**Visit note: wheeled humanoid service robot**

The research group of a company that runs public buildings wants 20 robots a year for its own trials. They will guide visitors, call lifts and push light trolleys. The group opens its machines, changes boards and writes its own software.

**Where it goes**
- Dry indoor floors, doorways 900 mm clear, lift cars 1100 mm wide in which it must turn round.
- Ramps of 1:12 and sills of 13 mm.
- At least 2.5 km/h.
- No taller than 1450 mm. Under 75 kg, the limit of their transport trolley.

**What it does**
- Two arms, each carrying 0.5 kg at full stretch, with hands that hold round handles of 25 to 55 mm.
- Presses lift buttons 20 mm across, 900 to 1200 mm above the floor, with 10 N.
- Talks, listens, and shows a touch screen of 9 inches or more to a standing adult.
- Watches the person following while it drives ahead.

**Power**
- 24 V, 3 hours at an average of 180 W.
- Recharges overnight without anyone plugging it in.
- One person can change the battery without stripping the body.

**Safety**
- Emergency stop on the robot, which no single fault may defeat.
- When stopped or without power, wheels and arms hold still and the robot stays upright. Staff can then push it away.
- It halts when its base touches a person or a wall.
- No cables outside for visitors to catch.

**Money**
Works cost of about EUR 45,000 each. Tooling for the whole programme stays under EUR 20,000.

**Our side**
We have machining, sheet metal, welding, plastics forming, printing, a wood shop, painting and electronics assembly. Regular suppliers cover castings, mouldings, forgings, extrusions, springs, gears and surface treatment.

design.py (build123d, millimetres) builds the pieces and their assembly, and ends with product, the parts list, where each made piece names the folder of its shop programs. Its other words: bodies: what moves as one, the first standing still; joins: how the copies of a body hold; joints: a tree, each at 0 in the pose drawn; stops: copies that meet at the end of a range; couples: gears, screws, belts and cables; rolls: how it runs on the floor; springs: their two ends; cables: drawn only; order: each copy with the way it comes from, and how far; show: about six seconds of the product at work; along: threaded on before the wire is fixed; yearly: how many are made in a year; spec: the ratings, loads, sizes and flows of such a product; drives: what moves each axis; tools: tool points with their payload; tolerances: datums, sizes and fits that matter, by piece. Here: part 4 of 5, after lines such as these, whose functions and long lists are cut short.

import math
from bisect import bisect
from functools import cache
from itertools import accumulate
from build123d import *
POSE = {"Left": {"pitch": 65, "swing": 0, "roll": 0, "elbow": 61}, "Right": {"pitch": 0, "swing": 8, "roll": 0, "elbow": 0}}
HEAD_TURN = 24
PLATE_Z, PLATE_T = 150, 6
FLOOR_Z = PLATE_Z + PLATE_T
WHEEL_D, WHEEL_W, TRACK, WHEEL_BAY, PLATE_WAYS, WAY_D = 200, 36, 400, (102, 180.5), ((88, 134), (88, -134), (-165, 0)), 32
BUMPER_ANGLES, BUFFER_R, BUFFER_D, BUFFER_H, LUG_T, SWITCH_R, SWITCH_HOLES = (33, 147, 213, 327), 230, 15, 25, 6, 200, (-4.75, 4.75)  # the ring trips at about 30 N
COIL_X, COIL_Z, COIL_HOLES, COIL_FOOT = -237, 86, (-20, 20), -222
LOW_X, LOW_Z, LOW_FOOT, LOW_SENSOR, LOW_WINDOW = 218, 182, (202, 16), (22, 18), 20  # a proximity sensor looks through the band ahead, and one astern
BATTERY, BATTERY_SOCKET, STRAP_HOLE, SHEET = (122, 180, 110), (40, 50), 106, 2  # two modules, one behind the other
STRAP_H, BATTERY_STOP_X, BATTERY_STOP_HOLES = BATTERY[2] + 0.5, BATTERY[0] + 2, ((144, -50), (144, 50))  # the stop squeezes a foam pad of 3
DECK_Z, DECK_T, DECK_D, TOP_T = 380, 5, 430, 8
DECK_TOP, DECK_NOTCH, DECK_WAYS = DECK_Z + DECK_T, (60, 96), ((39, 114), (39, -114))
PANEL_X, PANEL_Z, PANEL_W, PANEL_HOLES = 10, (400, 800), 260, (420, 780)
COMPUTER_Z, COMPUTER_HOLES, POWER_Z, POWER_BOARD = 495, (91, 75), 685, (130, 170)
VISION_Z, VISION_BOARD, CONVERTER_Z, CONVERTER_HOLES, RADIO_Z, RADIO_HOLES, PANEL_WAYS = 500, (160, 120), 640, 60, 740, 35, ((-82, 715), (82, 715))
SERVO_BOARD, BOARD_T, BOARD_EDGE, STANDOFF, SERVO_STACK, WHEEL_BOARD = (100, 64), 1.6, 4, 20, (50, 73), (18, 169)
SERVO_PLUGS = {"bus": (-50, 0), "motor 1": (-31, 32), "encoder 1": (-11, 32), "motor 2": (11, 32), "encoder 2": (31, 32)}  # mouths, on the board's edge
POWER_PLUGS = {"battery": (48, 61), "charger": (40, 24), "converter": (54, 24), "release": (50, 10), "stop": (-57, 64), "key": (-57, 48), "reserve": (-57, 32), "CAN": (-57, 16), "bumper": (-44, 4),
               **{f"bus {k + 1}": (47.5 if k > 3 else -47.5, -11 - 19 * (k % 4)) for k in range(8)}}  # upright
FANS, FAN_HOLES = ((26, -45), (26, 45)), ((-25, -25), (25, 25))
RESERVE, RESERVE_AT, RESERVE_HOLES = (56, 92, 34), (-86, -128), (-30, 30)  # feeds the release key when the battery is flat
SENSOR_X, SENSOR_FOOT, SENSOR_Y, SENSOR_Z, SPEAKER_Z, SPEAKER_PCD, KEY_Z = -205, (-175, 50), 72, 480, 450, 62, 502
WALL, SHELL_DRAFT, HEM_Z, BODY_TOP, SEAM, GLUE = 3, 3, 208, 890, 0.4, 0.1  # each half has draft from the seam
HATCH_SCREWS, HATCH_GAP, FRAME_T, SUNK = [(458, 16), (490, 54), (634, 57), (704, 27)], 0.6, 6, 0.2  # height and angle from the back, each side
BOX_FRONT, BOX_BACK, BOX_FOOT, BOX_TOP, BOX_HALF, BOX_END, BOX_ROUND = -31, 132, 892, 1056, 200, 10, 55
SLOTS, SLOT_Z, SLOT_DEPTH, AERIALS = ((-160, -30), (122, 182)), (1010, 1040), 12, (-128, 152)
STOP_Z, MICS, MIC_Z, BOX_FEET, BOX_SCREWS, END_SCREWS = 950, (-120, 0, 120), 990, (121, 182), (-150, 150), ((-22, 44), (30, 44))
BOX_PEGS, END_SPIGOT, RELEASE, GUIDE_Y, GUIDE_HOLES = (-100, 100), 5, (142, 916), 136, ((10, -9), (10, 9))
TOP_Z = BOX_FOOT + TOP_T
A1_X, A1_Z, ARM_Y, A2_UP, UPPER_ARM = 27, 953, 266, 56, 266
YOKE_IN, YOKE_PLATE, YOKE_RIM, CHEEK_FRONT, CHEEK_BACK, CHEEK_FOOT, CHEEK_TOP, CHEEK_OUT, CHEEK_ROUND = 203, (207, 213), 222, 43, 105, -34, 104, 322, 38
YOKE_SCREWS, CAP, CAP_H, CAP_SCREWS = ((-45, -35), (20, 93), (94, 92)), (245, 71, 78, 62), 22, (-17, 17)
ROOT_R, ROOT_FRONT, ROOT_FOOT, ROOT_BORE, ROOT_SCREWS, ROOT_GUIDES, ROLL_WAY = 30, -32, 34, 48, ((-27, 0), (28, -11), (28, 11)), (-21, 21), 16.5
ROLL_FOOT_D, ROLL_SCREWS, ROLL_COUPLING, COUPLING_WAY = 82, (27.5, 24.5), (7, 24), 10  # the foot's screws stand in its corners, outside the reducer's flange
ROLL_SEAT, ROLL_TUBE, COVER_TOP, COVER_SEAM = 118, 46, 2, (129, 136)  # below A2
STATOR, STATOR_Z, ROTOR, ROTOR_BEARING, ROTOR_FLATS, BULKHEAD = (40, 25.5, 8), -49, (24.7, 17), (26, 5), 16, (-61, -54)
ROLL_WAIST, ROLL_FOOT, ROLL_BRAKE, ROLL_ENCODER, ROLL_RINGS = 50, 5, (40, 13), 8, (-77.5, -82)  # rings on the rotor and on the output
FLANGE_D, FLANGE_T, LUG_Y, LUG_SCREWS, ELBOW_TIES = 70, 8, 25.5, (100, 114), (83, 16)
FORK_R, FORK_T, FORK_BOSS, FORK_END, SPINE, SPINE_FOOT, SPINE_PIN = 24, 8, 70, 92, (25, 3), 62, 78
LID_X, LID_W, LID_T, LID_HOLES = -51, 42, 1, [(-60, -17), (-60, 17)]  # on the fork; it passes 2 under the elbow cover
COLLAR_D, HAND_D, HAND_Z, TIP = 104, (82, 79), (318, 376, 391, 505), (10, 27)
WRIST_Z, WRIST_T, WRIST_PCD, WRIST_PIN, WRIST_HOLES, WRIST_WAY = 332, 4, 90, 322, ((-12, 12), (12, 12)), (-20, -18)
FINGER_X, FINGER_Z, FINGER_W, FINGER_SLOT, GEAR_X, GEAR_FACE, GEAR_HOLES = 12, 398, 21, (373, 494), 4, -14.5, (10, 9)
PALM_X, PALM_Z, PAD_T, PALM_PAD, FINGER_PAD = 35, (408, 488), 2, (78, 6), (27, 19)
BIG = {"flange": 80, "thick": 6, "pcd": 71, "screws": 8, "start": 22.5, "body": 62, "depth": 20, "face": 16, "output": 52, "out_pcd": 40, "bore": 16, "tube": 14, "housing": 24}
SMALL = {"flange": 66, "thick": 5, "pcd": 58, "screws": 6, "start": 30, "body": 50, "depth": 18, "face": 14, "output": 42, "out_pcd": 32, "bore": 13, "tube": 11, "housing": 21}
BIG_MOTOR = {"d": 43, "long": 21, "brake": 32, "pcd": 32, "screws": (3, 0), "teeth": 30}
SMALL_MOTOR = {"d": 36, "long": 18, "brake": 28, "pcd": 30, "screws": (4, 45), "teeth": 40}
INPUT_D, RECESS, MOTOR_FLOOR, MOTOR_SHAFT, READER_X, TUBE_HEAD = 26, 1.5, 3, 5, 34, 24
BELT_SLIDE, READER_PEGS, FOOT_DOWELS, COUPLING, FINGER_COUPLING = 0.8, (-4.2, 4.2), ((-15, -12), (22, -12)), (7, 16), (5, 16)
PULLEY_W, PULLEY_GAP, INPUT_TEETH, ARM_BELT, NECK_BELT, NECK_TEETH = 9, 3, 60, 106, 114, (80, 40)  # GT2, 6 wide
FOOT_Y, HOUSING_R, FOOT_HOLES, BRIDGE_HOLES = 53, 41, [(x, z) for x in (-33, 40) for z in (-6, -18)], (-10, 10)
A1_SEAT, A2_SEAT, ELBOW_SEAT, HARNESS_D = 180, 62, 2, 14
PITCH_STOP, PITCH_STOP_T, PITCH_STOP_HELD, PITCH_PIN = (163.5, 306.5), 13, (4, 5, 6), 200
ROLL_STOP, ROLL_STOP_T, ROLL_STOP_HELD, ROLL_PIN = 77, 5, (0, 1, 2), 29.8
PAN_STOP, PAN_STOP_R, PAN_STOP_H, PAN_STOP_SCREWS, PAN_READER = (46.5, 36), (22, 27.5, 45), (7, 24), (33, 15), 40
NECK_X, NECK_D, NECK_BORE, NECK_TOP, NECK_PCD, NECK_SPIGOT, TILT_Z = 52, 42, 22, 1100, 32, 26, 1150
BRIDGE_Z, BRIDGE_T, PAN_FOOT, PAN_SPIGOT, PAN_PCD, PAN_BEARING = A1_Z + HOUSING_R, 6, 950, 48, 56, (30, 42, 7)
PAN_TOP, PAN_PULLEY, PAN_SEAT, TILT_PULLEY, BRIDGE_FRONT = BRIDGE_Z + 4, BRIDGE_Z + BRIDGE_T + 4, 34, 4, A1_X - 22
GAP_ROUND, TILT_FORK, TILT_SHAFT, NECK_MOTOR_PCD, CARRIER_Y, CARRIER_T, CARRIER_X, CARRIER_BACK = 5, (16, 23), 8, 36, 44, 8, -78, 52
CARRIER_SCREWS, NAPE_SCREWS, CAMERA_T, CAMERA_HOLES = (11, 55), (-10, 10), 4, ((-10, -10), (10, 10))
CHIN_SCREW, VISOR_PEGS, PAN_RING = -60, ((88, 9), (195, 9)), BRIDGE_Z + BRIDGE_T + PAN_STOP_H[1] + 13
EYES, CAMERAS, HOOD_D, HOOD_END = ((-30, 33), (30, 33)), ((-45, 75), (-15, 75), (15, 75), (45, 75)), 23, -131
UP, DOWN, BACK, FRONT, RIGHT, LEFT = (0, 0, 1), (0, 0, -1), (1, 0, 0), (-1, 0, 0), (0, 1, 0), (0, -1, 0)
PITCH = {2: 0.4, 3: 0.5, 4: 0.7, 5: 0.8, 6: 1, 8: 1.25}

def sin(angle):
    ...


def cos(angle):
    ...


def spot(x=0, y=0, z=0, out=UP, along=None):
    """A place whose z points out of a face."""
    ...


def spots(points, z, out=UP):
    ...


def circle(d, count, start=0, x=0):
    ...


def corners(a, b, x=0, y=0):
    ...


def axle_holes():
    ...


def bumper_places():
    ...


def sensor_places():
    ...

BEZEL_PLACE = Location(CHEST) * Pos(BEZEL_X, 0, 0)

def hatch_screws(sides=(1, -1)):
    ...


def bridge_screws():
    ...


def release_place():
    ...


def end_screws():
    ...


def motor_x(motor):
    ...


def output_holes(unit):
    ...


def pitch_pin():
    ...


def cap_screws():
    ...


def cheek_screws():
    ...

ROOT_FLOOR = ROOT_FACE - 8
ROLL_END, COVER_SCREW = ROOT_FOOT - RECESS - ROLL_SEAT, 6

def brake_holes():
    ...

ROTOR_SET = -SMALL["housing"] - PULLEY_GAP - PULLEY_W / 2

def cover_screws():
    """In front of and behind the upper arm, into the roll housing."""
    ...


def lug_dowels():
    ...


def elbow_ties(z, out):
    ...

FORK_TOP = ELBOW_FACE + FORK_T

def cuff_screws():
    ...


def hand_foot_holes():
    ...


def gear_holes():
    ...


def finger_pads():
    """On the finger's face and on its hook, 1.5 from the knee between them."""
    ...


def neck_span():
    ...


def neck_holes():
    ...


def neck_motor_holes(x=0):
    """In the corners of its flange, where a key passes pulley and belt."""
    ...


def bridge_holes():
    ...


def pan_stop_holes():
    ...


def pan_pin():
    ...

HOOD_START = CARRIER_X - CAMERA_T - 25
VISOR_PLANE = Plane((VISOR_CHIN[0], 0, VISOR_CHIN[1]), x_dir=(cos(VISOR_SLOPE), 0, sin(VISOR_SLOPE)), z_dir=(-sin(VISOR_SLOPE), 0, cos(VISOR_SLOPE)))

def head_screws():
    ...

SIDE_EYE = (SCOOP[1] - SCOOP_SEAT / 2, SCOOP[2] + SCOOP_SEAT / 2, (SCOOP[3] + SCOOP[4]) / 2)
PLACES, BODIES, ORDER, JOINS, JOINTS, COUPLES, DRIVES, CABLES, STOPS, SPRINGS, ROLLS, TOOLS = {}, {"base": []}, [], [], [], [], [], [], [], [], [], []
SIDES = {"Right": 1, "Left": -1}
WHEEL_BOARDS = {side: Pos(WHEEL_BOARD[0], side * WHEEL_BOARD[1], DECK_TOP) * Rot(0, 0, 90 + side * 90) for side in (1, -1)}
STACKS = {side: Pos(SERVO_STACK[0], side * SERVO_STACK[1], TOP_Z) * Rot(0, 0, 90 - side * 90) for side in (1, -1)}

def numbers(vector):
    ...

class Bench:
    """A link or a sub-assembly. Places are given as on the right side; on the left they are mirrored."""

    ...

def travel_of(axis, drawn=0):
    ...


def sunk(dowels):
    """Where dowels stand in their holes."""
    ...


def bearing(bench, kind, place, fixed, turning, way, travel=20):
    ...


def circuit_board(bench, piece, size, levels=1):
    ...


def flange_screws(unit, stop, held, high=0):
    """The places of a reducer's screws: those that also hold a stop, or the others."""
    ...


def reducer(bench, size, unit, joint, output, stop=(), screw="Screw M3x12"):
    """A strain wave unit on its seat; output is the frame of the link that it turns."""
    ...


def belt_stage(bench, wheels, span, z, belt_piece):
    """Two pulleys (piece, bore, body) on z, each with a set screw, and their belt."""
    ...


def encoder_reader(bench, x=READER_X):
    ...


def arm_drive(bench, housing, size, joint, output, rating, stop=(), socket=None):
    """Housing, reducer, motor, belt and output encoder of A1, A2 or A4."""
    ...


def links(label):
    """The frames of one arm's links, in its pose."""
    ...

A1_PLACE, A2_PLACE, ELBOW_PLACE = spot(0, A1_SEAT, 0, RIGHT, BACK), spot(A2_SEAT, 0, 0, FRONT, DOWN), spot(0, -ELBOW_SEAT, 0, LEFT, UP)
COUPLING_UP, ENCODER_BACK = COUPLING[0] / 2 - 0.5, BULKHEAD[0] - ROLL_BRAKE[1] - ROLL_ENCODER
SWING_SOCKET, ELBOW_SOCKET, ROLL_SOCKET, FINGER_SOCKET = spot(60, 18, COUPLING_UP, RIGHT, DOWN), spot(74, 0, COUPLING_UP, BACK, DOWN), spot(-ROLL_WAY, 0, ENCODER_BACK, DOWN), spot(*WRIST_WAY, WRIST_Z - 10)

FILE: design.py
def shoulders():
    base = Bench("base")
    for label, side in SIDES.items():
        torso, yoke, *_ = links(label)
        drive = torso.at(A1_PLACE).aside()
        arm_drive(drive, f"{label} shoulder housing", "Large", yoke.body, yoke.at(A1_PLACE), (16, 37), PITCH_STOP_HELD)
        drive.put("Pitch stop", spot(z=BIG["thick"] + PITCH_STOP_T / 2, out=LEFT, along=BACK), travel=30)
        drive.drive_in("Screw M3x25", flange_screws(BIG, PITCH_STOP_HELD, True, PITCH_STOP_T))
        torso.mount(drive, f"{yoke.body} drive")
        torso.drive_in("Screw M4x16", spots([(x, A1_SEAT + z) for x, z in FOOT_HOLES], BOX_FOOT - A1_Z, DOWN))
        guide = Bench("base", Pos(A1_X, GUIDE_Y, TOP_Z) * Rot(0, 0, -90), side)
        guide.drive_in("Harness grommet", [spot(SHEET, 0, A1_Z - TOP_Z, BACK)], 10, guide.put("Loom guide"))
        guide.drive_in("Screw M3x8", spots(GUIDE_HOLES, SHEET))
        circuit_board(base.at(STACKS[side]), "Servo board", SERVO_BOARD, 3)
    pan = base.at(Pos(NECK_X, 0, 0)).aside()
    neck = pan.at(Rot(0, 0, HEAD_TURN), "pan")
    housing = pan.put("Pan housing")
    rings = [bearing(pan, "Neck bearing", Pos(0, 0, z), (housing, "base"), "pan", way) for z, way in ((PAN_FOOT, DOWN), (PAN_TOP - PAN_BEARING[2], UP))]
    pan.put("Neck bridge", Pos(-NECK_X, 0, 0))
    top, face = BRIDGE_Z + BRIDGE_T, Pos(neck_span(), 0, BRIDGE_Z)
    pan.drive_in("Screw M3x12", spots(circle(PAN_PCD, 4, 45), top))
    motor = [pan.fit("Neck motor", face), pan.fit("Neck motor encoder", face), pan.fit("Neck motor shaft", face, "pan motor")]
    pan.step(motor, DOWN)
    pan.drive_in("Screw M3x12", spots(neck_motor_holes(neck_span()), top))
    belt_stage(pan, [("Pan pulley", PAN_SEAT + 1, "pan"), ("Pulley 40", MOTOR_SHAFT, "pan motor")], neck_span(), PAN_PULLEY, "Neck belt")
    lock, shaft = pan.steps.pop(-4), neck.put("Neck", travel=90)  # the neck goes through its pulley before that is locked
    pan.steps.append(lock)
    JOINS.extend([ring, shaft, "press"] for ring in rings)
    JOINS.append([neck.put("Neck circlip", Pos(0, 0, PAN_FOOT - 1.55), DOWN, 10), shaft, "snap"])
    neck.drive_in("Screw M4x8", [pan_pin()], 20)
    stop = top + PAN_STOP_H[1]
    pan.put("Pan stop", spot(z=stop, out=DOWN, along=FRONT), FRONT, 40)
    pan.drive_in("Screw M4x30", spots([(-x, y) for x, y in pan_stop_holes()], stop))
    JOINS.append([neck.put("Pan encoder ring", Pos(0, 0, PAN_RING), travel=80), shaft, "glue"])
    encoder_reader(pan.at(spot(z=stop, along=FRONT)), PAN_READER)
    base.mount(pan, "pan drive")
    base.drive_in("Screw M3x12", spots(bridge_holes(), top))
    pan.hinge("pan", "base", (0, 0, BOX_TOP), range=travel_of("pan", HEAD_TURN))
    DRIVES.append({"joint": "pan", "by": [motor[0], motor[2]], "rated": 1.6, "peak": 3.5, "speed": 90})


def shoulder_box():
    base = Bench("base")
    for label, side in SIDES.items():
        end = Bench("base", side=side)
        end.put(f"{label} box end", way=RIGHT)
        end.drive_in("Screw M3x10", [p * Pos(0, 0, 4 + A1_SEAT - BOX_HALF) for p in end_screws()], 30)
    rear, front, feet = base.aside(), base.aside(), [(BOX_FEET[0], side * BOX_FEET[1]) for side in (1, -1)]
    shell = rear.put("Rear shoulder cover")
    rear.drive_in("Insert M3x4", spots(feet, TOP_Z, DOWN), into=shell)
    rear.drive_in("Aerial", [spot(BOX_BACK - SLOT_DEPTH, y, sum(SLOT_Z) / 2, BACK) for y in AERIALS], 20, shell, "glue")
    base.mount(rear, "rear of the shoulders", BACK, 120)
    base.drive_in("Screw M3x12", spots(feet, BOX_FOOT, DOWN))
    front.drive_in("Microphone", [spot(BOX_FRONT + WALL, y, MIC_Z, BACK) for y in MICS], 10, front.put("Front shoulder cover"), "glue")
    front.put("Stop button", spot(BOX_FRONT, 0, STOP_Z, FRONT), FRONT)
    front.put("Stop contacts", spot(BOX_FRONT, 0, STOP_Z, FRONT), BACK, 20)
    front.drive_in("Release switch", [release_place()], 40)
    front.drive_in("Key switch nut", [release_place() * spot(z=-WALL, out=DOWN)], 35)
    base.steps += [{"group": "front of the shoulders", "steps": front.steps}, {"put": ["@front of the shoulders"], "path": [[0, 0, 16], [-140, 0, 0]]}]
    base.drive_in("Button screw M3x8", [spot(BOX_FRONT, y, BOX_FOOT + TOP_T / 2, FRONT) for y in BOX_SCREWS])
    base.drive_in("Screw M3x10", [p * Pos(0, 0, 4) for p in bridge_screws()], 45)

def arm(label):
    torso, yoke, upper, lower, fore = links(label)
    pose, name = POSE[label], label.lower()
    torso.hinge(yoke.body, "base", (0, ARM_Y, 0), RIGHT, range=travel_of("pitch", pose["pitch"]))
    upper.hinge(upper.body, yoke.body, axis=BACK, range=travel_of("swing", pose["swing"]))
    lower.hinge(lower.body, upper.body, (0, 0, -ROLL_SEAT), DOWN, range=travel_of("roll", pose["roll"]))
    fore.hinge(fore.body, lower.body, axis=RIGHT, range=travel_of("elbow", pose["elbow"]))

    # The yoke, with the A2 drive in its cheek
    group = yoke.aside()
    drive = group.at(Pos(0, ARM_Y, A2_UP) * A2_PLACE).aside()
    arm_drive(drive, f"{label} shoulder housing", "Large", upper.body, upper.at(A2_PLACE), (16, 37), socket=SWING_SOCKET)
    group.put("Yoke plate", Pos(0, sum(YOKE_PLATE) / 2, 0))
    group.mount(drive, f"{upper.body} drive", RIGHT)
    group.drive_in("Screw M4x16", [spot(A2_SEAT - z, YOKE_PLATE[0], A2_UP - x, LEFT) for x, z in FOOT_HOLES])
    shell = group.aside()
    cover = shell.put(f"{label} yoke cover")
    shell.drive_in("Insert M3x4", [spot(x, YOKE_PLATE[1], z, LEFT) for x, z in YOKE_SCREWS], into=cover)
    group.mount(shell, f"{name} yoke cover", RIGHT, 130)
    group.drive_in("Screw M3x12", [spot(x, YOKE_PLATE[0], z, LEFT) for x, z in YOKE_SCREWS])
    shell = group.aside()
    shell.drive_in("Insert M3x4", cap_screws(), into=shell.put(f"{label} cheek cover"))
    group.mount(shell, f"{name} cheek cover", RIGHT, 130)
    group.drive_in("Screw M3x25", cheek_screws())
    group.put("Cable cap", spot(CHEEK_BACK, CAP[0], CAP[1], BACK, UP), BACK)
    group.drive_in("Screw M3x10", [p * Pos(0, 0, 4) for p in cap_screws()], 32)
    hub = yoke.at(spot(out=RIGHT, along=BACK)).aside()
    hub.drive_in("Harness grommet", [Pos(0, 0, A1_SEAT + BIG["face"] + 4)], 15, hub.put("Yoke hub"))
    hub.drive_in("Screw M5x8", [pitch_pin()])
    yoke.mount(hub, f"{name} yoke hub", RIGHT, 60)
    yoke.mount(group, f"{name} yoke", RIGHT)
    yoke.drive_in("Screw M3x25", [spot(x, YOKE_PLATE[1], z, RIGHT) for x, z in output_holes(BIG)])

    # The upper arm, with the A3 drive
    root = upper.at(spot(out=BACK, along=DOWN)).aside()
    knuckle = root.put("Arm root")
    root.drive_in("Harness grommet", [spot(z=ROOT_FLOOR, out=DOWN)], 80, knuckle)
    roll = upper.at(spot(z=-ROLL_SEAT, out=DOWN, along=FRONT)).aside()
    housing, spin = roll.put("Roll housing"), f"{lower.body} input"
    race = bearing(roll, "Rotor bearing", Pos(0, 0, BULKHEAD[1] - ROTOR_BEARING[1]), (housing, upper.body), spin, UP, 70)
    stator = [roll.fit("Roll stator", Pos(0, 0, STATOR_Z)), roll.fit("Roll windings", Pos(0, 0, STATOR_Z + STATOR[2])), roll.fit("Roll windings", spot(z=STATOR_Z, out=DOWN))]
    roll.step(stator, UP, 70)
    JOINS.append([stator[0], housing, "glue"])
    flange = lower.at(spot(z=-ROLL_SEAT, out=DOWN, along=LEFT))
    gear = roll.aside()
    disc = reducer(gear, "Small", SMALL, lower.body, flange, ROLL_STOP_HELD, "Button screw M3x12")
    screws = gear.steps.pop()
    rotor = gear.at(body=spin)
    shaft = rotor.put("Rotor shaft", way=DOWN)
    rotor.drive_in("Set screw M3x4", [spot(-INPUT_D / 2 - 3.5, 0, ROTOR_SET, FRONT)], 10)
    magnets = rotor.put("Roll rotor", Pos(0, 0, STATOR_Z - 1), DOWN, 40)
    tube = Bench(lower.body, flange.frame, lower.side, gear.steps).put("Roll tube", travel=110)
    roll.mount(gear, f"{lower.body} gear", UP, 100)
    roll.steps.append(screws)
    roll.put("Roll stop", Pos(0, 0, SMALL["thick"]) * Rot(0, 0, 90), travel=20)
    roll.drive_in("Button screw M3x16", flange_screws(SMALL, ROLL_STOP_HELD, True, ROLL_STOP_T))
    roll.step([roll.fit("Roll brake", Pos(0, 0, BULKHEAD[0])), roll.fit("Roll brake disc", Pos(0, 0, BULKHEAD[0]), spin)], DOWN, 40)
    reader = roll.put("Roll encoder", Pos(0, 0, BULKHEAD[0] - ROLL_BRAKE[1]), DOWN, 20)
    roll.drive_in("Screw M3x25", spots(brake_holes(), ENCODER_BACK + 2, DOWN))
    roll.drive_in("Roll coupling", [ROLL_SOCKET], 25, reader, "glue")  # its pins and the leads of motor and brake are soldered to the encoder's board on the bench
    rings = [roll.put(piece, Pos(0, 0, z), DOWN, 15, body) for piece, z, body in zip(("Roll encoder ring", "Roll output ring"), ROLL_RINGS, (spin, lower.body))]
    JOINS.extend([name, on, "glue"] for name, on in ((magnets, shaft), (race, shaft), (rings[0], shaft), (tube, disc), (rings[1], tube)))
    DRIVES.append({"joint": lower.body, "by": [stator[0], magnets], "rated": 6.5, "peak": 18, "speed": 90, "brake": True})
    root.mount(roll, f"{lower.body} drive", BACK, 30)
    Bench(upper.body, roll.frame, upper.side, root.steps).drive_in("Screw M4x16", spots(corners(*ROLL_SCREWS), ROLL_END + RECESS + ROLL_FOOT), 120)
    upper.mount(root, f"{name} upper arm", FRONT, 100)
    along = upper.at(spot(out=BACK, along=DOWN))
    along.drive_in("Screw M3x16", spots(output_holes(BIG), ROOT_FLOOR, DOWN), 90)
    along.put("Root plate", Pos(0, 0, ROOT_FRONT - 1.5), DOWN)
    along.drive_in("Button screw M3x8", spots(ROOT_SCREWS, ROOT_FRONT - 1.5, DOWN))
    upper.put("Upper arm cover", way=DOWN, travel=150)
    upper.drive_in("Sunk screw M3x10", [p * Pos(0, 0, -SUNK - 0.1) for p in cover_screws()], 90)
    disc = flange.aside()
    lugs = disc.put("Roll flange")
    disc.drive_in("Harness grommet", [Pos(0, 0, SMALL["face"] + FLANGE_T)], 45, lugs)
    disc.drive_in("Dowel 4x10", sunk(lug_dowels()), into=lugs)
    disc.drive_in("Screw M5x8", [spot(ROLL_PIN, 0, SMALL["face"] - RECESS, DOWN)])
    flange.mount(disc, f"{name} roll flange", UP, 60)
    flange.drive_in("Screw M3x16", spots(output_holes(SMALL), SMALL["face"] + FLANGE_T), 45)

    # The elbow
    elbow = lower.at(Pos(0, 0, -UPPER_ARM) * spot(out=LEFT, along=UP))
    drive = lower.at(Pos(0, 0, -UPPER_ARM) * ELBOW_PLACE).aside()
    arm_drive(drive, "Elbow housing", "Small", fore.body, fore.at(ELBOW_PLACE), (7, 19), socket=ELBOW_SOCKET)
    elbow.mount(drive, f"{fore.body} drive", DOWN, 80)
    elbow.drive_in("Screw M4x30", spots([(x, side * LUG_Y) for x in LUG_SCREWS for side in (1, -1)], ELBOW_SEAT - SMALL["housing"], DOWN))
    shell = elbow.aside()
    shell.drive_in("Insert M3x4", elbow_ties(ELBOW_SEAT - SMALL["housing"], UP), into=shell.put("Outer elbow cover"))
    elbow.mount(shell, f"{name} elbow cover", DOWN, 80)
    fork = fore.at(spot(out=LEFT, along=UP))
    socket = fork.put("Forearm fork", travel=70)
    fork.drive_in("Screw M3x16", spots(output_holes(SMALL), FORK_TOP))
    fork.put("Lead lid", Pos(LID_X, 0, FORK_TOP) * Rot(0, 0, 90 * fork.side), travel=30)
    fork.drive_in("Screw M3x8", spots(LID_HOLES, FORK_TOP + LID_T), 20)
    elbow.steps.append({"put": [elbow.fit("Inner elbow cover")], "path": [numbers(Vector(*elbow.way(way)) * far) for way, far in ((UP, 32), (RIGHT, 160))]})
    elbow.drive_in("Screw M3x30", elbow_ties(ELBOW_SEAT + 4, UP), 65)

    # Forearm and hand are the same on both sides
    hand = Bench(fore.body, fore.world(spot(out=DOWN, along=FRONT)))
    JOINS.append([hand.put("Spine"), socket, "glue"])  # retaining compound takes up the play; the cross screw carries
    fork.drive_in("Screw M4x45", [spot(-SPINE_PIN, 0, FORK_TOP)])
    hand.put("Cuff", travel=290)
    hand.drive_in("Screw M3x10", cuff_screws(), 60)
    hand.put("Sleeve", travel=150)
    wrist = hand.aside()
    wrist.drive_in("Finger coupling", [FINGER_SOCKET], 20, wrist.put("Wrist flange"), "glue")
    gear = wrist.at(spot(GEAR_X, GEAR_FACE, FINGER_Z, RIGHT, FRONT))
    wrist.put("Hand bracket", Pos(GEAR_X, 0, 0) * Rot(0, 0, 90))
    wrist.drive_in("Screw M3x8", spots(hand_foot_holes(), WRIST_Z + WRIST_T + SHEET))
    finger = f"{name} finger"
    motor = [gear.fit("Finger motor"), gear.fit("Finger motor shaft", Pos(GEAR_X - FINGER_X, 0, 0), finger)]
    gear.step(motor, DOWN, 40)
    gear.drive_in("Button screw M3x8", spots(gear_holes(), SHEET))
    lever = wrist.at(body=finger).aside()
    jaw = lever.put("Finger")
    lever.drive_in("Insert M3x4", [spot(FINGER_X - 9, 0, FINGER_Z, FRONT)], into=jaw)
    JOINS.extend([lever.put("Finger pad", place, (-1, 0, -1), 30), jaw, "glue"] for place in finger_pads())
    wrist.mount(lever, finger, RIGHT, 40)
    wrist.at(body=finger).drive_in("Set screw M3x6", [spot(FINGER_X - 9, 0, FINGER_Z, FRONT)])
    hand.mount(wrist, f"{name} wrist", UP, 40)
    hand.drive_in("Screw M4x16", [spot(SPINE[0] / 2, 0, WRIST_PIN, BACK)], 45)
    shell = hand.aside()
    housing = shell.put("Hand housing")
    shell.drive_in("Insert M3x4", spots(circle(WRIST_PCD, 3, 60), WRIST_Z + WRIST_T, DOWN), 25, housing)
    shell.drive_in("Palm pad", [spot(PALM_X, side * (FINGER_W / 2 + 2 + PALM_PAD[1] / 2), sum(PALM_Z) / 2, BACK, UP) for side in (1, -1)], 30, housing, "glue")
    shell.put("Pressing tip", Pos(0, 0, HAND_Z[3]))
    shell.drive_in("Screw M4x12", [spot(z=HAND_Z[3] - 4, out=DOWN)], 200)
    hand.mount(shell, f"{name} hand shell", UP, 190)
    for place in spots(circle(WRIST_PCD, 3, 60), WRIST_Z, DOWN):
        hand.drive_in("Screw M3x8", [place], 25)
    hand.hinge(finger, fore.body, (FINGER_X, 0, FINGER_Z), RIGHT, range=travel_of("finger"))
    DRIVES.append({"joint": finger, "by": motor, "rated": 1, "peak": 2, "speed": 60, "brake": True})  # no brake: the worm locks itself
    TOOLS.append({"on": housing, "at": hand.point(PALM_X + PAD_T, 0, FINGER_Z + 65), "payload_kg": 0.5})
    arm_harness(torso, yoke, upper, lower, fore, hand)


def head():
    neck = Bench("pan", Pos(NECK_X, 0, TILT_Z) * Rot(0, 0, HEAD_TURN))
    skull, foot = neck.at(body="tilt"), NECK_TOP - TILT_Z
    fork = neck.put("Tilt fork")
    neck.drive_in("Screw M3x16", spots(neck_holes(), foot + 10), 120)
    rings = [bearing(neck, "Tilt bearing", spot(0, side * TILT_FORK[1], 0, (0, side, 0)), (fork, "pan"), "tilt", (0, side, 0)) for side in (1, -1)]
    cheek = neck.at(spot(0, TILT_FORK[1], 0, RIGHT, UP))
    face = Pos(neck_span(), 0, TILT_FORK[0] - TILT_FORK[1])
    motor = [cheek.fit("Neck motor", face), cheek.fit("Neck motor encoder", face), cheek.fit("Neck motor shaft", face, "tilt motor")]
    cheek.step(motor, DOWN, 70)
    cheek.drive_in("Screw M3x12", spots(neck_motor_holes(neck_span()), 0))
    shaft = skull.put("Tilt shaft", spot(out=RIGHT, along=UP), RIGHT, 100)
    JOINS.extend([ring, shaft, "press"] for ring in rings)
    for side in (1, -1):
        JOINS.append([skull.put("Tilt clip", spot(0, side * (TILT_FORK[1] + 1.05), 0, (0, side, 0), BACK), FRONT, 30), shaft, "snap"])
    belt_stage(cheek, [("Tilt pulley", TILT_SHAFT - 1, "tilt"), ("Pulley 40", MOTOR_SHAFT, "tilt motor")], neck_span(), TILT_PULLEY, "Neck belt")
    other = spot(0, -TILT_FORK[1], 0, LEFT, DOWN)
    JOINS.append([skull.at(other).put("Tilt encoder ring", Pos(0, 0, 13), travel=20), shaft, "glue"])
    encoder_reader(neck.at(other))
    for side in (1, -1):
        skull.put("Carrier arm", Pos(0, side * CARRIER_Y, 0), (0, side, 0), 20)
        skull.drive_in("Screw M3x16", [spot(0, side * CARRIER_Y, -12, DOWN)])
    carrier = skull.aside()
    carrier.put("Camera plate", spot(CARRIER_X - CAMERA_T, 0, 0, BACK, RIGHT))
    places = [spot(CARRIER_X - CAMERA_T, y, z, FRONT, UP) for y, z in EYES + CAMERAS]
    carrier.drive_in("Camera", places, 30)
    carrier.drive_in("Screw M2x12", [p * Pos(x, y, 9) for p in places for x, y in CAMERA_HOLES], 26)
    skull.mount(carrier, "cameras", FRONT)
    skull.drive_in("Screw M3x10", [spot(CARRIER_X - CAMERA_T, side * CARRIER_Y, z, FRONT) for side in (1, -1) for z in CARRIER_SCREWS], 35)
    dome = skull.aside()
    dome.drive_in("Lens hood", [spot(HOOD_START, y, z, FRONT) for y, z in EYES], 30, dome.put("Visor", Location(VISOR_PLANE)), "glue")
    skull.mount(dome, "visor", tuple(VISOR_PLANE.z_dir))  # the shells' ledges and four pegs shut it in
    for label, side in SIDES.items():
        half = Bench("tilt", Pos(NECK_X, 0, TILT_Z) * Rot(0, 0, side * HEAD_TURN), side)
        shell = half.put(f"{label} head shell", way=RIGHT, travel=110)
        half.drive_in("Screw M3x10", [p * Pos(0, 0, 4) for p in head_screws()], 50)
        JOINS.append([half.put("Side camera", spot(*SIDE_EYE, (-sin(45), cos(45), 0), UP), (-1, 1, 0), 20), shell, "glue"])
    neck.hinge("tilt", "pan", axis=RIGHT, range=travel_of("tilt"))
    DRIVES.append({"joint": "tilt", "by": [motor[0], motor[2]], "rated": 1.6, "peak": 3.5, "speed": 60})
    head_harness(neck, skull)


def close_hatch():
    """Each battery module goes in through the hatch, down through the deck's notch, and forward under the straps."""
    base, tray = Bench("base"), FLOOR_Z + SHEET
    for x in (-BATTERY[0] / 2, BATTERY[0] / 2):
        base.feed_in("Battery", Pos(x, 0, tray), (DECK_NOTCH[0] + 4 + BATTERY[0] / 2 - x, 0, 0), (0, 0, 340), (200, 0, 0))
    stop = base.aside()
    stop.drive_in("Battery pad", [spot(BATTERY_STOP_X, 0, tray + 21, FRONT, UP)], 10, stop.put("Battery stop", Pos(0, 0, tray)), "glue")
    base.steps += [{"group": "battery stop", "steps": stop.steps}, {"put": ["@battery stop"], "path": [[4, 0, 0], [0, 0, 340], [140, 0, 0]]}]
    for place in spots(BATTERY_STOP_HOLES, tray + SHEET):
        base.feed_in("Screw M4x12", place, (0, 0, 340), (140, 0, 0))
    base.put("Hatch", way=BACK, travel=160)
    base.drive_in("Sunk screw M3x8", [p * Pos(0, 0, -SUNK - 0.1) for p in hatch_screws()])


# ---- Cables, all
def ways_of(line):
    return [(b[1] - a[1]).normalized() for a, b in zip(line, line[1:])]


def cable(d, line, finish="black rubber"):
    """Along corners (body, point); each is rounded to over three diameters."""
    ways = ways_of(line)
    through = [(*line[0], ways[0])]
    for (body, corner), before, after in zip(line[1:], ways, ways[1:]):
        run = max(3.3 * d * math.tan(math.radians(before.get_angle(after)) / 2), 1)
        through += [(body, corner - before * run, before), (body, corner + after * run, after)]
    through.append((*line[-1], ways[-1]))
    CABLES.append({"d": d, "finish": finish, "through": [[body, numbers(point), numbers(way)] for body, point, way in through]})


def beside(line, distance, angle):
    """A strand of a bundle: it keeps its distance from the line, and its place round it."""
    ways, strand = ways_of(line), []
    out = Plane(z_dir=ways[0], origin=(0, 0, 0)).x_dir.rotate(Axis((0, 0, 0), ways[0]), angle) * distance
    for (body, corner), before, after in zip(line, ways[:1] + ways, ways + ways[-1:]):
        lean = out.dot(after) / (1 + before.dot(after))
        strand.append((body, corner + out - before * lean))
        out -= (before + after) * lean
    return strand


def servo_plug(place, level, name, lead=16, high=5, aside=0):
    """A servo board's plug, and the point straight out in front of it."""
    x, y = SERVO_PLUGS[name]
    out = Vector(0, 1) if y else Vector(-1, 0)
    mouth = Vector(x + aside, y, (level + 1) * (STANDOFF + BOARD_T) + high)
    return Bench("base", place).by(mouth, mouth + out * lead)


def joint_cable(stack, level, axis, line, lead=13):
    """The cores of motor, brake and encoder run as one bundle. It ends in the motor plug, from where the encoder's cores loop to their own."""
    cable(2, servo_plug(stack, level, f"encoder {axis}", 7.5, 3) + servo_plug(stack, level, f"motor {axis}", 7.5, 3, 5)[::-1], "grey plastic")
    return servo_plug(stack, level, f"motor {axis}", lead) + line


def power_plug(name, lead=22, aside=0):
    y, z = POWER_PLUGS[name][0] + aside, POWER_PLUGS[name][1]
    face = PANEL_X + 3 + STANDOFF + BOARD_T + 11
    return Bench("base").by((face, y, POWER_Z + z), (face + lead, y, POWER_Z + z))


def ends_of(bench, socket, length=COUPLING[1]):
    return bench.at(socket).by((0, 0, 0), (0, 0, length))


def arm_harness(torso, yoke, upper, lower, fore, hand):
    """Each loom is threaded from the body with its small plug first, and meets its drive's socket; the split grommets follow."""
    stack, (near, far) = STACKS[torso.side], (1, 2)[::torso.side]
    pitch = motor_x(BIG_MOTOR)
    cable(4, joint_cable(stack, 2, far, torso.by((pitch + 18, 140, 38), (pitch + 10, 185, 42), (pitch + 3, 185, 15.7)), 16))
    cable(2.5, servo_plug(stack, 2, f"encoder {far}", 12) + torso.by((READER_X, 128, 0), (READER_X, 140, 0)), "grey plastic")
    trunk = (torso.by((0, GUIDE_Y - 12, 0)) + yoke.by((0, 221.5, 0), (44, 221.5, -15), (94, 222.5, -21), (94, 222.5, 43), (120, 232, 68), (120, ARM_Y, A2_UP))
             + upper.by((0, 0, 0)) + lower.by((0, 0, 120 - UPPER_ARM)))
    swing, fold, roll, grip = (joint_cable(stack, level, axis, beside(trunk, 2.7, 45 + 90 * k), 10) for k, (level, axis) in enumerate(((2, near), (1, far), (1, near), (0, 1))))
    tail, mouth = ends_of(yoke.at(Pos(0, ARM_Y, A2_UP) * A2_PLACE), SWING_SOCKET)
    cable(4, swing[:4] + yoke.by((40, 220, -15), (A2_SEAT - COUPLING_UP, 217, A2_UP - pitch)) + [mouth])
    cable(4, [tail] + yoke.by((A2_SEAT - COUPLING_UP, ARM_Y - 15.7, A2_UP - pitch)))
    cable(2.5, yoke.by((100.3, ARM_Y - 6, A2_UP - READER_X), (100.3, 240, 4), (98, 234, -24), (57, 236, -26), (57, ARM_Y - 11, A2_UP - pitch - 11.5)), "grey plastic")
    drive, brake = upper.at(spot(z=-ROLL_SEAT, out=DOWN, along=FRONT)), BULKHEAD[0] - ROLL_BRAKE[1]
    cable(3.5, roll[:-2] + upper.by((ROLL_WAY, 0, 0)) + ends_of(drive, ROLL_SOCKET, ROLL_COUPLING[1])[1:])
    for x, y in circle(1.3, 3, 0, -ROLL_WAY):  # the three phases, from the encoder's board to the windings
        cable(1, drive.by((x, y, brake), (x, y, STATOR_Z - 3.6)), "copper")
    for y in (-1, 1):  # and the brake's two leads
        cable(1, drive.by((-ROLL_BRAKE[0] / 2 - 0.4, y, brake - 4), (-ROLL_BRAKE[0] / 2 - 0.4, y, brake + 4)), "#b02018 plastic")
    elbow = lower.at(Pos(0, 0, -UPPER_ARM) * spot(out=LEFT, along=UP))
    brake, up = motor_x(SMALL_MOTOR) + SMALL_MOTOR["brake"] / 2, ELBOW_SEAT + COUPLING_UP
    tail, mouth = ends_of(elbow.at(Pos(0, 0, ELBOW_SEAT)), ELBOW_SOCKET)
    cable(3.5, fold + elbow.by((100, 0, up)) + [mouth])
    cable(3.5, [tail] + elbow.by((brake, 0, up)))
    cable(2.5, elbow.by((READER_X + 5, 0, -33.3), (104, 4, -33.3), (104, 6, 7), (brake - 1, 5, 7)), "grey plastic")
    fork, (mouth, tail) = fore.at(spot(out=LEFT, along=UP)), ends_of(hand, FINGER_SOCKET, FINGER_COUPLING[1])
    cable(3, grip + elbow.by((94, 0, 30), (30, 0, 30.5)) + fork.by((-35, 0, 28.5), (-78, 9, 28.5), (-150, 0, 26)) + hand.by((-24, 0, 230), (*WRIST_WAY, 305)) + [mouth])
    cable(3, [tail] + hand.by((*WRIST_WAY, 356), (GEAR_X - 8.8, -22, 356)))


def head_harness(neck, skull):
    base = Bench("base")
    rise = base.by((NECK_X, 0, PAN_FOOT - 25)) + neck.by((0, 0, -27))
    trunk = base.by((-34, 0, VISION_Z + 75), (-40, 0, 700), (-20, 0, 810), (NECK_X, 0, 860)) + rise[1:] + skull.by((-26, 0, -13))
    ends = [skull.by((CARRIER_X + 28, y * 0.7, z - 8), (CARRIER_X + 12, y, z), (CARRIER_X - CAMERA_T, y, z)) for y, z in EYES + CAMERAS]
    x, y, z = SIDE_EYE
    ends += [skull.by((-30, side * 28, 30), (14, side * 90, 42), (14, side * y, z), (x, side * y, z)) for side in (1, -1)]
    for k, end in enumerate(ends):
        socket = (PANEL_X - STANDOFF - BOARD_T - 10, 6 * k - 21, VISION_Z + 52)
        cable(2.5, base.by(socket, (socket[0] - 12, *socket[1:])) + beside(trunk, 3.5, 45 * k) + end, "grey plastic")
    cable(4, joint_cable(STACKS[-1], 0, 2, base.by((14, -121, 908), (22, -20, 908), (NECK_X + 3, -7, 912))) + neck.by((4, -7, -27), (27, -5, -12), (30, -5, neck_span() - 6), (13.7, -5, neck_span() - 3)))
    cable(2.5, neck.by((6, -31, -30), (27, -31, -30), (27, -31, neck_span() - 3), (13.7, -31, neck_span() - 3)), "grey plastic")
    cable(2.5, base.by((NECK_X - 35, 6, 1030), (NECK_X - 35, 48, 1030), (114, 56, 1020), (114, 56, 985), (NECK_X + neck_span() + 8, 30, 956), (NECK_X + neck_span() + 4, 13.4, 956)), "grey plastic")
    cable(4, joint_cable(STACKS[1], 0, 2, base.by((116, 121, 935), (116, 40, 945), (NECK_X + neck_span() + 4, 13.4, 945))))


def body_harness():
    base = Bench("base")
    way, top, foot = PANEL_WAYS[1], COMPUTER_Z + 85, COMPUTER_Z - 85

    # The battery's loom puts the two modules in series, and takes their thermistors to the charge regulator
    (dx, y), z = BATTERY_SOCKET, FLOOR_Z + SHEET + BATTERY[2] - 10
    first, second = dx - BATTERY[0] / 2, dx + BATTERY[0] / 2
    cable(9, base.by((second, y + 9, z), (second, y + 9, 330), (72, 84, 370), (72, 84, 560), (82, 66, 690)) + power_plug("battery", 30)[::-1], "#b02018 plastic")
    cable(7, base.by((second, y, z), (second, y, z + 30), (first, y, z + 30), (first, y, z)), "#b02018 plastic")
    for k, x in enumerate((first, second)):
        cable(2.5, base.by((x, y - 10, z), (x, y - 10, z + 30), (-60, -30 - 4 * k, 340), (-45, -30 - 4 * k, 580), (-12, -30 - 4 * k, 590), (-12, -30 - 4 * k, CONVERTER_Z - 32)), "grey plastic")
    cable(5, power_plug("charger", 17) + base.by((63, way[0] - 6, way[1] + 4), (-20, way[0] - 6, way[1] + 4), (-20, 42, 690), (-20, 42, CONVERTER_Z + 32)), "#b02018 plastic")
    key = SENSOR_X + 22
    cable(5, power_plug("converter") + base.by((68, way[0] + 6, way[1] - 6), (-45, way[0] + 6, way[1] - 6), (key + 35, -4, KEY_Z - 3), (key, -4, KEY_Z - 3)), "#b02018 plastic")
    cable(5, base.by((key, 4, KEY_Z - 3), (key + 35, 4, KEY_Z - 3), (-55, -55, 698), (-12, -55, 698), (-12, -55, CONVERTER_Z + 32)), "#b02018 plastic")
    cable(3.5, power_plug("key", 16) + base.by((62, -way[0] - 4, way[1] - 3), (-48, -way[0] - 4, way[1] - 3), (key + 30, 0, KEY_Z + 4), (key, 0, KEY_Z + 4)), "#d8b020 plastic")
    x, y, z = RESERVE_AT[0] + 10, RESERVE_AT[1] + 28, DECK_TOP + RESERVE[2]
    cable(3, power_plug("reserve", 16) + base.by((62, -way[0] + 4, way[1] - 7), (-30, -way[0] + 4, way[1] - 7), (-30, -88, 670), (-30, -88, 470), (x, y, z + 21), (x, y, z)), "#b02018 plastic")
    cable(5, base.by((COIL_X - 12, 0, COIL_Z - 32), (COIL_X - 12, 0, 37), (-215, 0, 37), (-215, 0, 90), (PLATE_WAYS[2][0], 0, 120), (PLATE_WAYS[2][0], 0, 290), (-60, -50, 350), (-45, -55, 580), (-12, -55, 586), (-12, -55, CONVERTER_Z - 32)))

    # Supplies, CAN and the brakes' rails to the six servo boards in the shoulder box; the stop button and release switch on its front
    for level in range(3):
        z = TOP_Z + (level + 1) * (STANDOFF + BOARD_T) + 5
        for side, plug, (x, y), turn_at in ((1, 7 - level, (30 - 5 * level, 22 - 5 * level), -17), (-1, 1 + level, (78 + 3 * level, -25 + 4 * level), 117)):
            start = power_plug(f"bus {plug}", 20)
            rise = [(start[1][1].X, side * (28 - 6 * ((plug - 1) % 4)), high) for high in (POWER_Z + 15, 780)]
            cable(5, start + base.by(*rise, (x, y, 870), (x, y, z), (turn_at, side * 38, z)) + servo_plug(STACKS[side], level, "bus", 17)[::-1])
    cable(4, base.by((50, -76, top), (50, -76, 620), (72, -72, 660)) + power_plug("CAN", 26)[::-1], "grey plastic")
    cable(4, power_plug("stop", 20) + base.by((40, -10, 850), (22, -6, 880), (22, -6, STOP_Z), (BOX_FRONT + WALL + 36, -6, STOP_Z)), "#d8b020 plastic")
    y, z = RELEASE
    cable(3.5, power_plug("release", 30) + base.by((72, 36, 800), (56, 24, 870), (56, 24, 905), (56, y, 905), (20, y, z), (BOX_FRONT + 33, y, z)), "#d8b020 plastic")

    # Each wheel has its own board; the bumper switches go to the power board's supervisor
    for side in SIDES.values():
        half, place, axis, (x, y), (up_x, up_y) = Bench("base", side=side), WHEEL_BOARDS[side], (1, 2)[side < 0], PLATE_WAYS[0], DECK_WAYS[0]
        inlet = servo_plug(place, 0, "bus", 18)
        cable(5, power_plug(f"bus {6 + 2 * side}", 22) + half.by((50, WHEEL_BOARD[1], 600), (50, WHEEL_BOARD[1], 475), (inlet[1][1].X, WHEEL_BOARD[1], 450)) + inlet[::-1])
        for plug, d, dx, end in (("motor", 5, 6, (28.5, 52)), ("encoder", 3, 0, (18, 10))):
            start = servo_plug(place, 0, f"{plug} {axis}", WHEEL_BOARD[1] - SERVO_BOARD[1] / 2 - up_y)
            down = half.by((start[1][1].X, up_y, 320), (x + dx, y - 3, 220), (x + dx, y - 3, 122), (x + dx, end[1], 112))
            cable(d, start + down + half.at(body="suspension").by((55, end[1], WHEEL_D / 2), (end[0], end[1], WHEEL_D / 2)))
        low, fore = PLATE_Z - 14, PLATE_WAYS[2][0] + 6
        under = [((120, 150, PLATE_Z - 6), (x, y + 6, low), (x, y + 6, 220)), ((fore + 10, 62, PLATE_Z - 6), (fore + 10, 28, PLATE_Z - 6), (fore, 7, low), (fore, 7, 220), (fore, 70, 320), (-80, up_y, 320))]
        for k, lug in enumerate(bumper_places()[:2]):
            rise = half.by(*under[k], (up_x, up_y + 6 - 4 * k, 320), (up_x, up_y + 6 - 4 * k, 625), (84, 62 + 4 * k, 650 + 4 * k))
            cable(2.5, half.at(lug).by(*((SWITCH_R, out, PLATE_Z - 3.2) for out in (10, 18))) + rise + power_plug("bumper", 40, side * (2.5 + 5 * k))[::-1], "#d8b020 plastic")

    # 12 V and 5 V from the converter
    cable(5, base.by((-12, 55, CONVERTER_Z + 32), (-12, way[0] - 4, way[1] - 6), (44, way[0] - 4, way[1] - 6), (44, 76, top)), "#b02018 plastic")
    cable(3.5, base.by((-8, 40, CONVERTER_Z - 32), (-8, 40, 592), (-38, 45, 580), (-38, 45, VISION_Z + 52), (PANEL_X - STANDOFF - BOARD_T - 10, 45, VISION_Z + 52)), "#b02018 plastic")
    cable(3.5, base.by((-4, -20, CONVERTER_Z + 32), (-4, -20, RADIO_Z - 30)), "#b02018 plastic")
    screen = base.at(BEZEL_PLACE)
    cable(3.5, base.by((-18, 25, CONVERTER_Z + 32), (-18, 25, 700)) + screen.by((0, -4, -45), (0, -4, 0)), "#b02018 plastic")

    # The computer's lines: screen, radio, vision board, microphones, range sensors, speaker and fans
    cable(5, base.by((32, 76, top), (32, way[0] + 5, way[1] + 4), (-45, way[0] + 5, way[1] + 4)) + screen.by((0, 4, -40), (0, 4, 0)), "grey plastic")
    cable(4, base.by((34, -76, top), (34, -way[0] - 3, way[1] + 5), (-4, -way[0] - 3, way[1] + 5), (-4, -45, RADIO_Z - 5)), "#2050a0 plastic")
    cable(4, base.by((24, -60, foot), (24, -60, 392), (-38, -30, 392), (-38, -30, VISION_Z - 52), (PANEL_X - STANDOFF - BOARD_T - 10, -30, VISION_Z - 52)), "#2050a0 plastic")
    for k, y in enumerate(MICS):
        cable(2.5, base.by((20, 72 + 4 * k, top), (20, 66 + 4 * k, 800), (14, 10 + 4 * k, 880), (14, 19 + 3 * k, 910), (10, 24, 978), (-8, 0.9 * y, MIC_Z), (BOX_FRONT + WALL + 4.5, y, MIC_Z)), "grey plastic")
    for k, y in enumerate(AERIALS):
        side, z = 2 * k - 1, sum(SLOT_Z) / 2
        cable(2.5, base.by((-2, side * 30, RADIO_Z + 30), (-2, side * 30, 820), (66, side * 28, 872), (66, side * 29, 910), (116, side * 34, 912), (122, side * 50, 985), (102, y, z), (BOX_BACK - SLOT_DEPTH, y, z)))
    leads = [(4, Plane(p).origin + Vector(22, 0, 0)) for p in sensor_places()] + [(3, Vector(SENSOR_X + 24, 0, SPEAKER_Z))]
    for (d, end), y in zip(leads, (25, -20, 0)):
        cable(d, base.by((30, y, foot), (30, y, 393), (-70, y, 393), (end.X + 35, end.Y, end.Z), end), "grey plastic")
    tail, (up_x, up_y) = LOW_X - LOW_SENSOR[1], DECK_WAYS[1]
    cable(3, base.by((30, 40, foot), (30, 40, 393), (-70, 40, 393), (10.5 - tail, 0, 300), (10.5 - tail, 0, LOW_Z), (-tail, 0, LOW_Z)), "grey plastic")
    cable(3, base.by((up_x, -78, foot), (up_x, -78, 398), (up_x, up_y + 9, 398), (up_x, up_y + 9, 300), (tail - 10.5, up_y + 9, LOW_Z + 20), (tail - 10.5, 0, LOW_Z), (tail, 0, LOW_Z)), "grey plastic")
    for x, y in FANS:
        for up, finish in ((0, "#b02018 plastic"), (2, "black plastic")):
            cable(1.6, base.by((40 + up, y * 1.5, foot), (40 + up, y * 1.5, 395 - up), (-22 + up, y * 1.5, 395 - up), (-22 + up, y * 1.5, DECK_Z - 14 + up), (x - 30, y * 1.5, DECK_Z - 14 + up)), finish)


# ---- The pieces
ALUMINIUM, SHEET_METAL = "aluminium 6061-T6", "aluminium 5052-H32"
WHITE, SILVER, BLACK = "#eeece4 paint", "#b9b5aa paint", "#0e0e0c paint"
WHEEL = "drive wheel 200 x 36, polyurethane on aluminium, bore 15 with keyway"
CASTOR = "double omni wheel 125 x 43, polyurethane rollers, ball bearings, bore 12, 60 kg"
WHEEL_MOTOR = "brushless servo gear motor 24 V 90 W, planetary gearbox 40 to 1, 6 N m, with encoder and spring-applied brake 0.12 N m"
SHOULDER_MOTOR = "flat brushless servo motor 24 V 60 W, 0.13 N m, with encoder and spring-applied brake 0.2 N m"
ELBOW_MOTOR = "flat brushless servo motor 24 V 30 W, 0.075 N m, with encoder and spring-applied brake 0.1 N m"
ROLL_MOTOR = "frameless torque motor 40 x 8, bore 17, 0.1 N m, 24 V"
ROLL_HOLDER = "hollow spring-applied brake 40 x 13, bore 17 with flats, 0.12 N m, 24 V 6 W"
NECK_MOTOR = "brushless gear motor 28 mm, 24 V 10 W, planetary gearhead 100 to 1 with square flange, 0.85 N m, with encoder"
FINGER_MOTOR = "worm gear motor 24 V 5 W, 500 to 1, 10 rpm, 1 N m, self-locking, with encoder and potentiometer"
LARGE_REDUCER = "strain wave reducer, flat hollow unit 17 with crossed roller bearing, 100 to 1, 16 N m, bore 16"
SMALL_REDUCER = "strain wave reducer, hollow unit 14 with crossed roller bearing, 100 to 1, 7.8 N m, bore 13"
NECK_BEARING = "ball bearing 6806-2RS, 30 x 42 x 7"
TILT_BEARING = "flanged ball bearing F688ZZ, 8 x 16 x 5"


def female(d, places, depth, pitch=None):
    return [{"male": False, "d": d, "pitch": pitch or PITCH[d], "from": numbers(p.position), "to": numbers((p * Pos(0, 0, -depth)).position)} for p in places]


def male(d, z0, z1, pitch=None):
    return [{"male": True, "d": d, "pitch": pitch or PITCH[d], "from": [0, 0, z0], "to": [0, 0, z1]}]


def pulley_thread(teeth, bore):
    return female(3, [spot(teeth / math.pi - 1, 0, PULLEY_W / 2, BACK)], teeth / math.pi - 1 - bore / 2)


def unit(name, material, finish, grams, threads=()):
    return {"bought": name, "material": material, "finish": finish, "grams": grams, **({"threads": threads} if threads else {}), **({"flexible": True} if "timing belt" in name or "circlip" in name else {})}


def doweled(places):
    return {"features": [{"at": numbers((p * Pos(0, 0, -3)).position), "size": "H7", "position": 0.04} for p in places]}


def placed(piece, shape):
    return [place * shape for place in PLACES[piece]]


MADE = {
    "Base plate": ("mild steel S235", "zinc steel"),
    "Pivot block": (ALUMINIUM, "aluminium"),
    "Stop block": (ALUMINIUM, "aluminium"),
    "Swing arm": (ALUMINIUM, "aluminium"),
    "Cross bar": (ALUMINIUM, "aluminium"),
    "Spring seat": ("acetal (POM)", "white plastic"),
    "Wheel spring": ("spring steel", "blackened steel"),
    "Wheel hub": (ALUMINIUM, "aluminium"),
    "Bearing retainer": (SHEET_METAL, "aluminium"),
    "Wheel axle": ("steel C45", "blackened steel"),
    "Castor post": (ALUMINIUM, "aluminium"),
    "Castor axle": ("steel C45", "blackened steel"),
    "Base ring": ("ABS", WHITE),
    "Bumper lug": ("PA12", "white plastic"),
    "Band": ("ABS", "black plastic"),
    "Coil bracket": (SHEET_METAL, "aluminium"),
    "Proximity bracket": (SHEET_METAL, "aluminium"),
    "Battery tray": (SHEET_METAL, "aluminium"),
    "Battery strap": (SHEET_METAL, "aluminium"),
    "Battery stop": (SHEET_METAL, "aluminium"),
    "Lower post": ("aluminium 6063-T6", "aluminium"),
    "Upper post": ("aluminium 6063-T6", "aluminium"),
    "Middle deck": (ALUMINIUM, "aluminium"),
    "Electronics panel": (SHEET_METAL, "aluminium"),
    "Sensor bracket": (SHEET_METAL, "aluminium"),
    "Shoulder deck": (ALUMINIUM, "aluminium"),
    "Loom guide": (SHEET_METAL, "aluminium"),
    "Front shell": ("ABS", WHITE),
    "Rear shell": ("ABS", WHITE),
    "Hatch": ("PA12", WHITE),
    "Right hatch frame": ("PA12", "grey plastic"),
    "Left hatch frame": ("PA12", "grey plastic"),
    "Front hem rib": ("PA12", "white plastic"),
    "Rear hem rib": ("PA12", "white plastic"),
    "Seam rib": ("ABS", "white plastic"),
    "Chest rib": ("PA12", "white plastic"),
    "Back rail": ("PA12", "grey paint"),
    "Screen bezel": ("PA12", SILVER),
    "Front shoulder cover": ("PA12", SILVER),
    "Rear shoulder cover": ("PA12", SILVER),
    "Pitch stop": (ALUMINIUM, "aluminium"),
    "Roll stop": (ALUMINIUM, "aluminium"),

    "Pan stop": (ALUMINIUM, "aluminium"),
    "Right box end": ("PA12", SILVER),
    "Left box end": ("PA12", SILVER),
    "Right shoulder housing": (ALUMINIUM, "aluminium"),
    "Left shoulder housing": (ALUMINIUM, "aluminium"),
    "Shoulder tube": (ALUMINIUM, "aluminium"),
    "Elbow tube": (ALUMINIUM, "aluminium"),
    "Roll tube": (ALUMINIUM, "aluminium"),
    "Yoke hub": (ALUMINIUM, "aluminium"),
    "Yoke plate": (ALUMINIUM, "aluminium"),
    "Right yoke cover": ("PA12", SILVER),
    "Left yoke cover": ("PA12", SILVER),
    "Right cheek cover": ("PA12", SILVER),
    "Left cheek cover": ("PA12", SILVER),
    "Cable cap": ("PA12", SILVER),
    "Arm root": (ALUMINIUM, "aluminium"),
    "Root plate": (SHEET_METAL, "aluminium"),
    "Roll housing": (ALUMINIUM, "aluminium"),
    "Rotor shaft": ("aluminium 7075-T6", "aluminium"),
    "Upper arm cover": ("PA12", BLACK),
    "Roll flange": (ALUMINIUM, "aluminium"),
    "Elbow housing": (ALUMINIUM, "aluminium"),
    "Outer elbow cover": ("PA12", BLACK),
    "Inner elbow cover": ("PA12", BLACK),
    "Forearm fork": (ALUMINIUM, "aluminium"),
    "Lead lid": (SHEET_METAL, "aluminium"),
    "Spine": (ALUMINIUM, "aluminium"),
    "Cuff": ("PA12", WHITE),
    "Sleeve": ("PA12", WHITE),
    "Wrist flange": (ALUMINIUM, "black anodised aluminium"),
    "Hand bracket": (SHEET_METAL, "aluminium"),
    "Hand housing": ("PA12", WHITE),
    "Finger": ("PA12", WHITE),
    "Palm pad": ("rubber NBR", "white rubber"),
    "Finger pad": ("rubber NBR", "white rubber"),
    "Pressing tip": ("acetal (POM)", "white plastic"),
    "Neck bridge": (ALUMINIUM, "aluminium"),
    "Pan housing": (ALUMINIUM, "aluminium"),
    "Neck": (ALUMINIUM, "aluminium"),
    "Tilt fork": (ALUMINIUM, "aluminium"),
    "Tilt shaft": ("stainless steel 303", "stainless steel"),
    "Carrier arm": (ALUMINIUM, "aluminium"),
    "Camera plate": (ALUMINIUM, "black anodised aluminium"),
    "Lens hood": ("ABS", "black plastic"),
    "Visor": ("PC", "#1c140c plastic"),
    "Right head shell": ("PA12", WHITE),
    "Left head shell": ("PA12", WHITE),
    "Servo board": ("FR4", "green"),
    "Power board": ("FR4", "green"),
}
STANDARD = {
    "Screw M2x12": "ISO4762 M2x12",
    "Screw M3x8": "ISO4762 M3x8",
    "Screw M3x10": "ISO4762 M3x10",
    "Screw M3x12": "ISO4762 M3x12",
    "Screw M3x16": "ISO4762 M3x16",
    "Screw M3x25": "ISO4762 M3x25",
    "Screw M3x30": "ISO4762 M3x30",
    "Screw M4x8": "ISO4762 M4x8",
    "Screw M4x12": "ISO4762 M4x12",
    "Screw M4x16": "ISO4762 M4x16",
    "Screw M4x30": "ISO4762 M4x30",
    "Screw M4x45": "ISO4762 M4x45",
    "Screw M5x8": "ISO4762 M5x8",
    "Screw M5x16": "ISO4762 M5x16",
    "Screw M5x65": "ISO4762 M5x65",
    "Screw M6x12": "ISO4762 M6x12",
    "Screw M6x16": "ISO4762 M6x16",
    "Screw M6x25": "ISO4762 M6x25",
    "Screw M8x20": "ISO4762 M8x20",
    "Button screw M3x8": "ISO7380 M3x8",
    "Sunk screw M3x8": "ISO10642 M3x8",
    "Sunk screw M3x10": "ISO10642 M3x10",
    "Set screw M3x4": "ISO4026 M3x4",
    "Set screw M3x6": "ISO4026 M3x6",
    "Dowel 4x10": "ISO2338 4x10",
    "Button screw M3x12": "ISO7380 M3x12",
    "Button screw M3x16": "ISO7380 M3x16",
    "Insert M3x4": "INSERT M3x4",
    "Insert M4x6": "INSERT M4x6",
    "Wheel bearing outer ring": "BEARING 6202",
    "Wheel bearing inner ring": "BEARING 6202",
    "Rotor bearing outer ring": "BEARING 6803",
    "Rotor bearing inner ring": "BEARING 6803",
    "Tilt clip": "DIN6799 7",
}
BRIGHT = ("Button screw M3x8", "Sunk screw M3x8")  # zinc plated: their heads show on band, hatch and arm root
UNITS = {
    "Pivot pin": unit("hardened dowel pin 12 m6 x 28, steel, ISO 8734", "hardened steel", "bright steel", 25),
    "Stop pin": unit("shoulder screw ISO 7379, 10 x 20, M8", "alloy steel", "blackened steel", 27, male(8, 0, -13)),
    "Pivot bush": unit("flanged composite bush 12 x 14 x 12, flange 20, PTFE lined", "steel and bronze", "bronze", 5),
    "Key": unit("parallel key DIN 6885 A 5 x 5 x 20", "steel C45", "steel", 4),
    "Wheel washer": unit("extra large washer ISO 7094 M6", "steel", "zinc steel", 5),
    "Standoff": unit("hexagon standoff M3 x 20, male and female", "brass", "brass", 4, male(3, 0, -6) + female(3, [spot(z=STANDOFF)], 8)),
    "Cable grommet": unit("push-in cable grommet for a hole of 32, bore 28", "rubber EPDM", "black rubber", 3),
    "Harness grommet": unit("split push-in cable grommet for a hole of 14, bore 10", "rubber EPDM", "black rubber", 1),
    "Loom coupling": unit("micro circular connector 7 mm, 16 poles, keyed plug and socket, 3 A, 5 A peak", "plastic", "black plastic", 3),
    "Roll coupling": unit("micro circular connector 7 mm, 16 poles, keyed plug and upright board socket, 3 A, 5 A peak", "plastic", "black plastic", 4),
    "Finger coupling": unit("micro circular connector 5 mm, 7 poles, keyed plug and socket, 3 A", "plastic", "black plastic", 2),
    "Key switch": unit("key switch 19 mm, two poles, 24 V 10 A", "zinc", "nickel", 55, male(19, 0, -22, 1)),
    "Key switch nut": unit("panel nut M19 x 1", "brass", "nickel", 7, female(19, [spot(z=4)], 4, 1)),
    "Pan encoder ring": unit("magnetic ring 52 for an absolute encoder, bore 42", "bonded ferrite", "dark grey plastic", 8),
    "Tilt encoder ring": unit("magnetic ring 40 for an absolute encoder, bore 8", "bonded ferrite", "dark grey plastic", 13),
    "Battery pad": unit("self-adhesive foam strip 25 x 3, 160 long", "EPDM foam", "black rubber", 2),
    "Slot nut": unit("slot nut M4 for a slot of 8", "steel", "zinc steel", 7, female(4, [spot(z=-0.7)], 5.3)),
    "Wheel": unit(WHEEL, "aluminium", "aluminium", 850),
    "Tyre": unit(WHEEL, "polyurethane", "dark grey plastic", 290),
    "Wheel gearbox": unit(WHEEL_MOTOR, "steel", "steel", 780, female(5, spots(axle_holes(), 0), 12)),
    "Wheel motor": unit(WHEEL_MOTOR, "steel and copper", "black paint", 650),
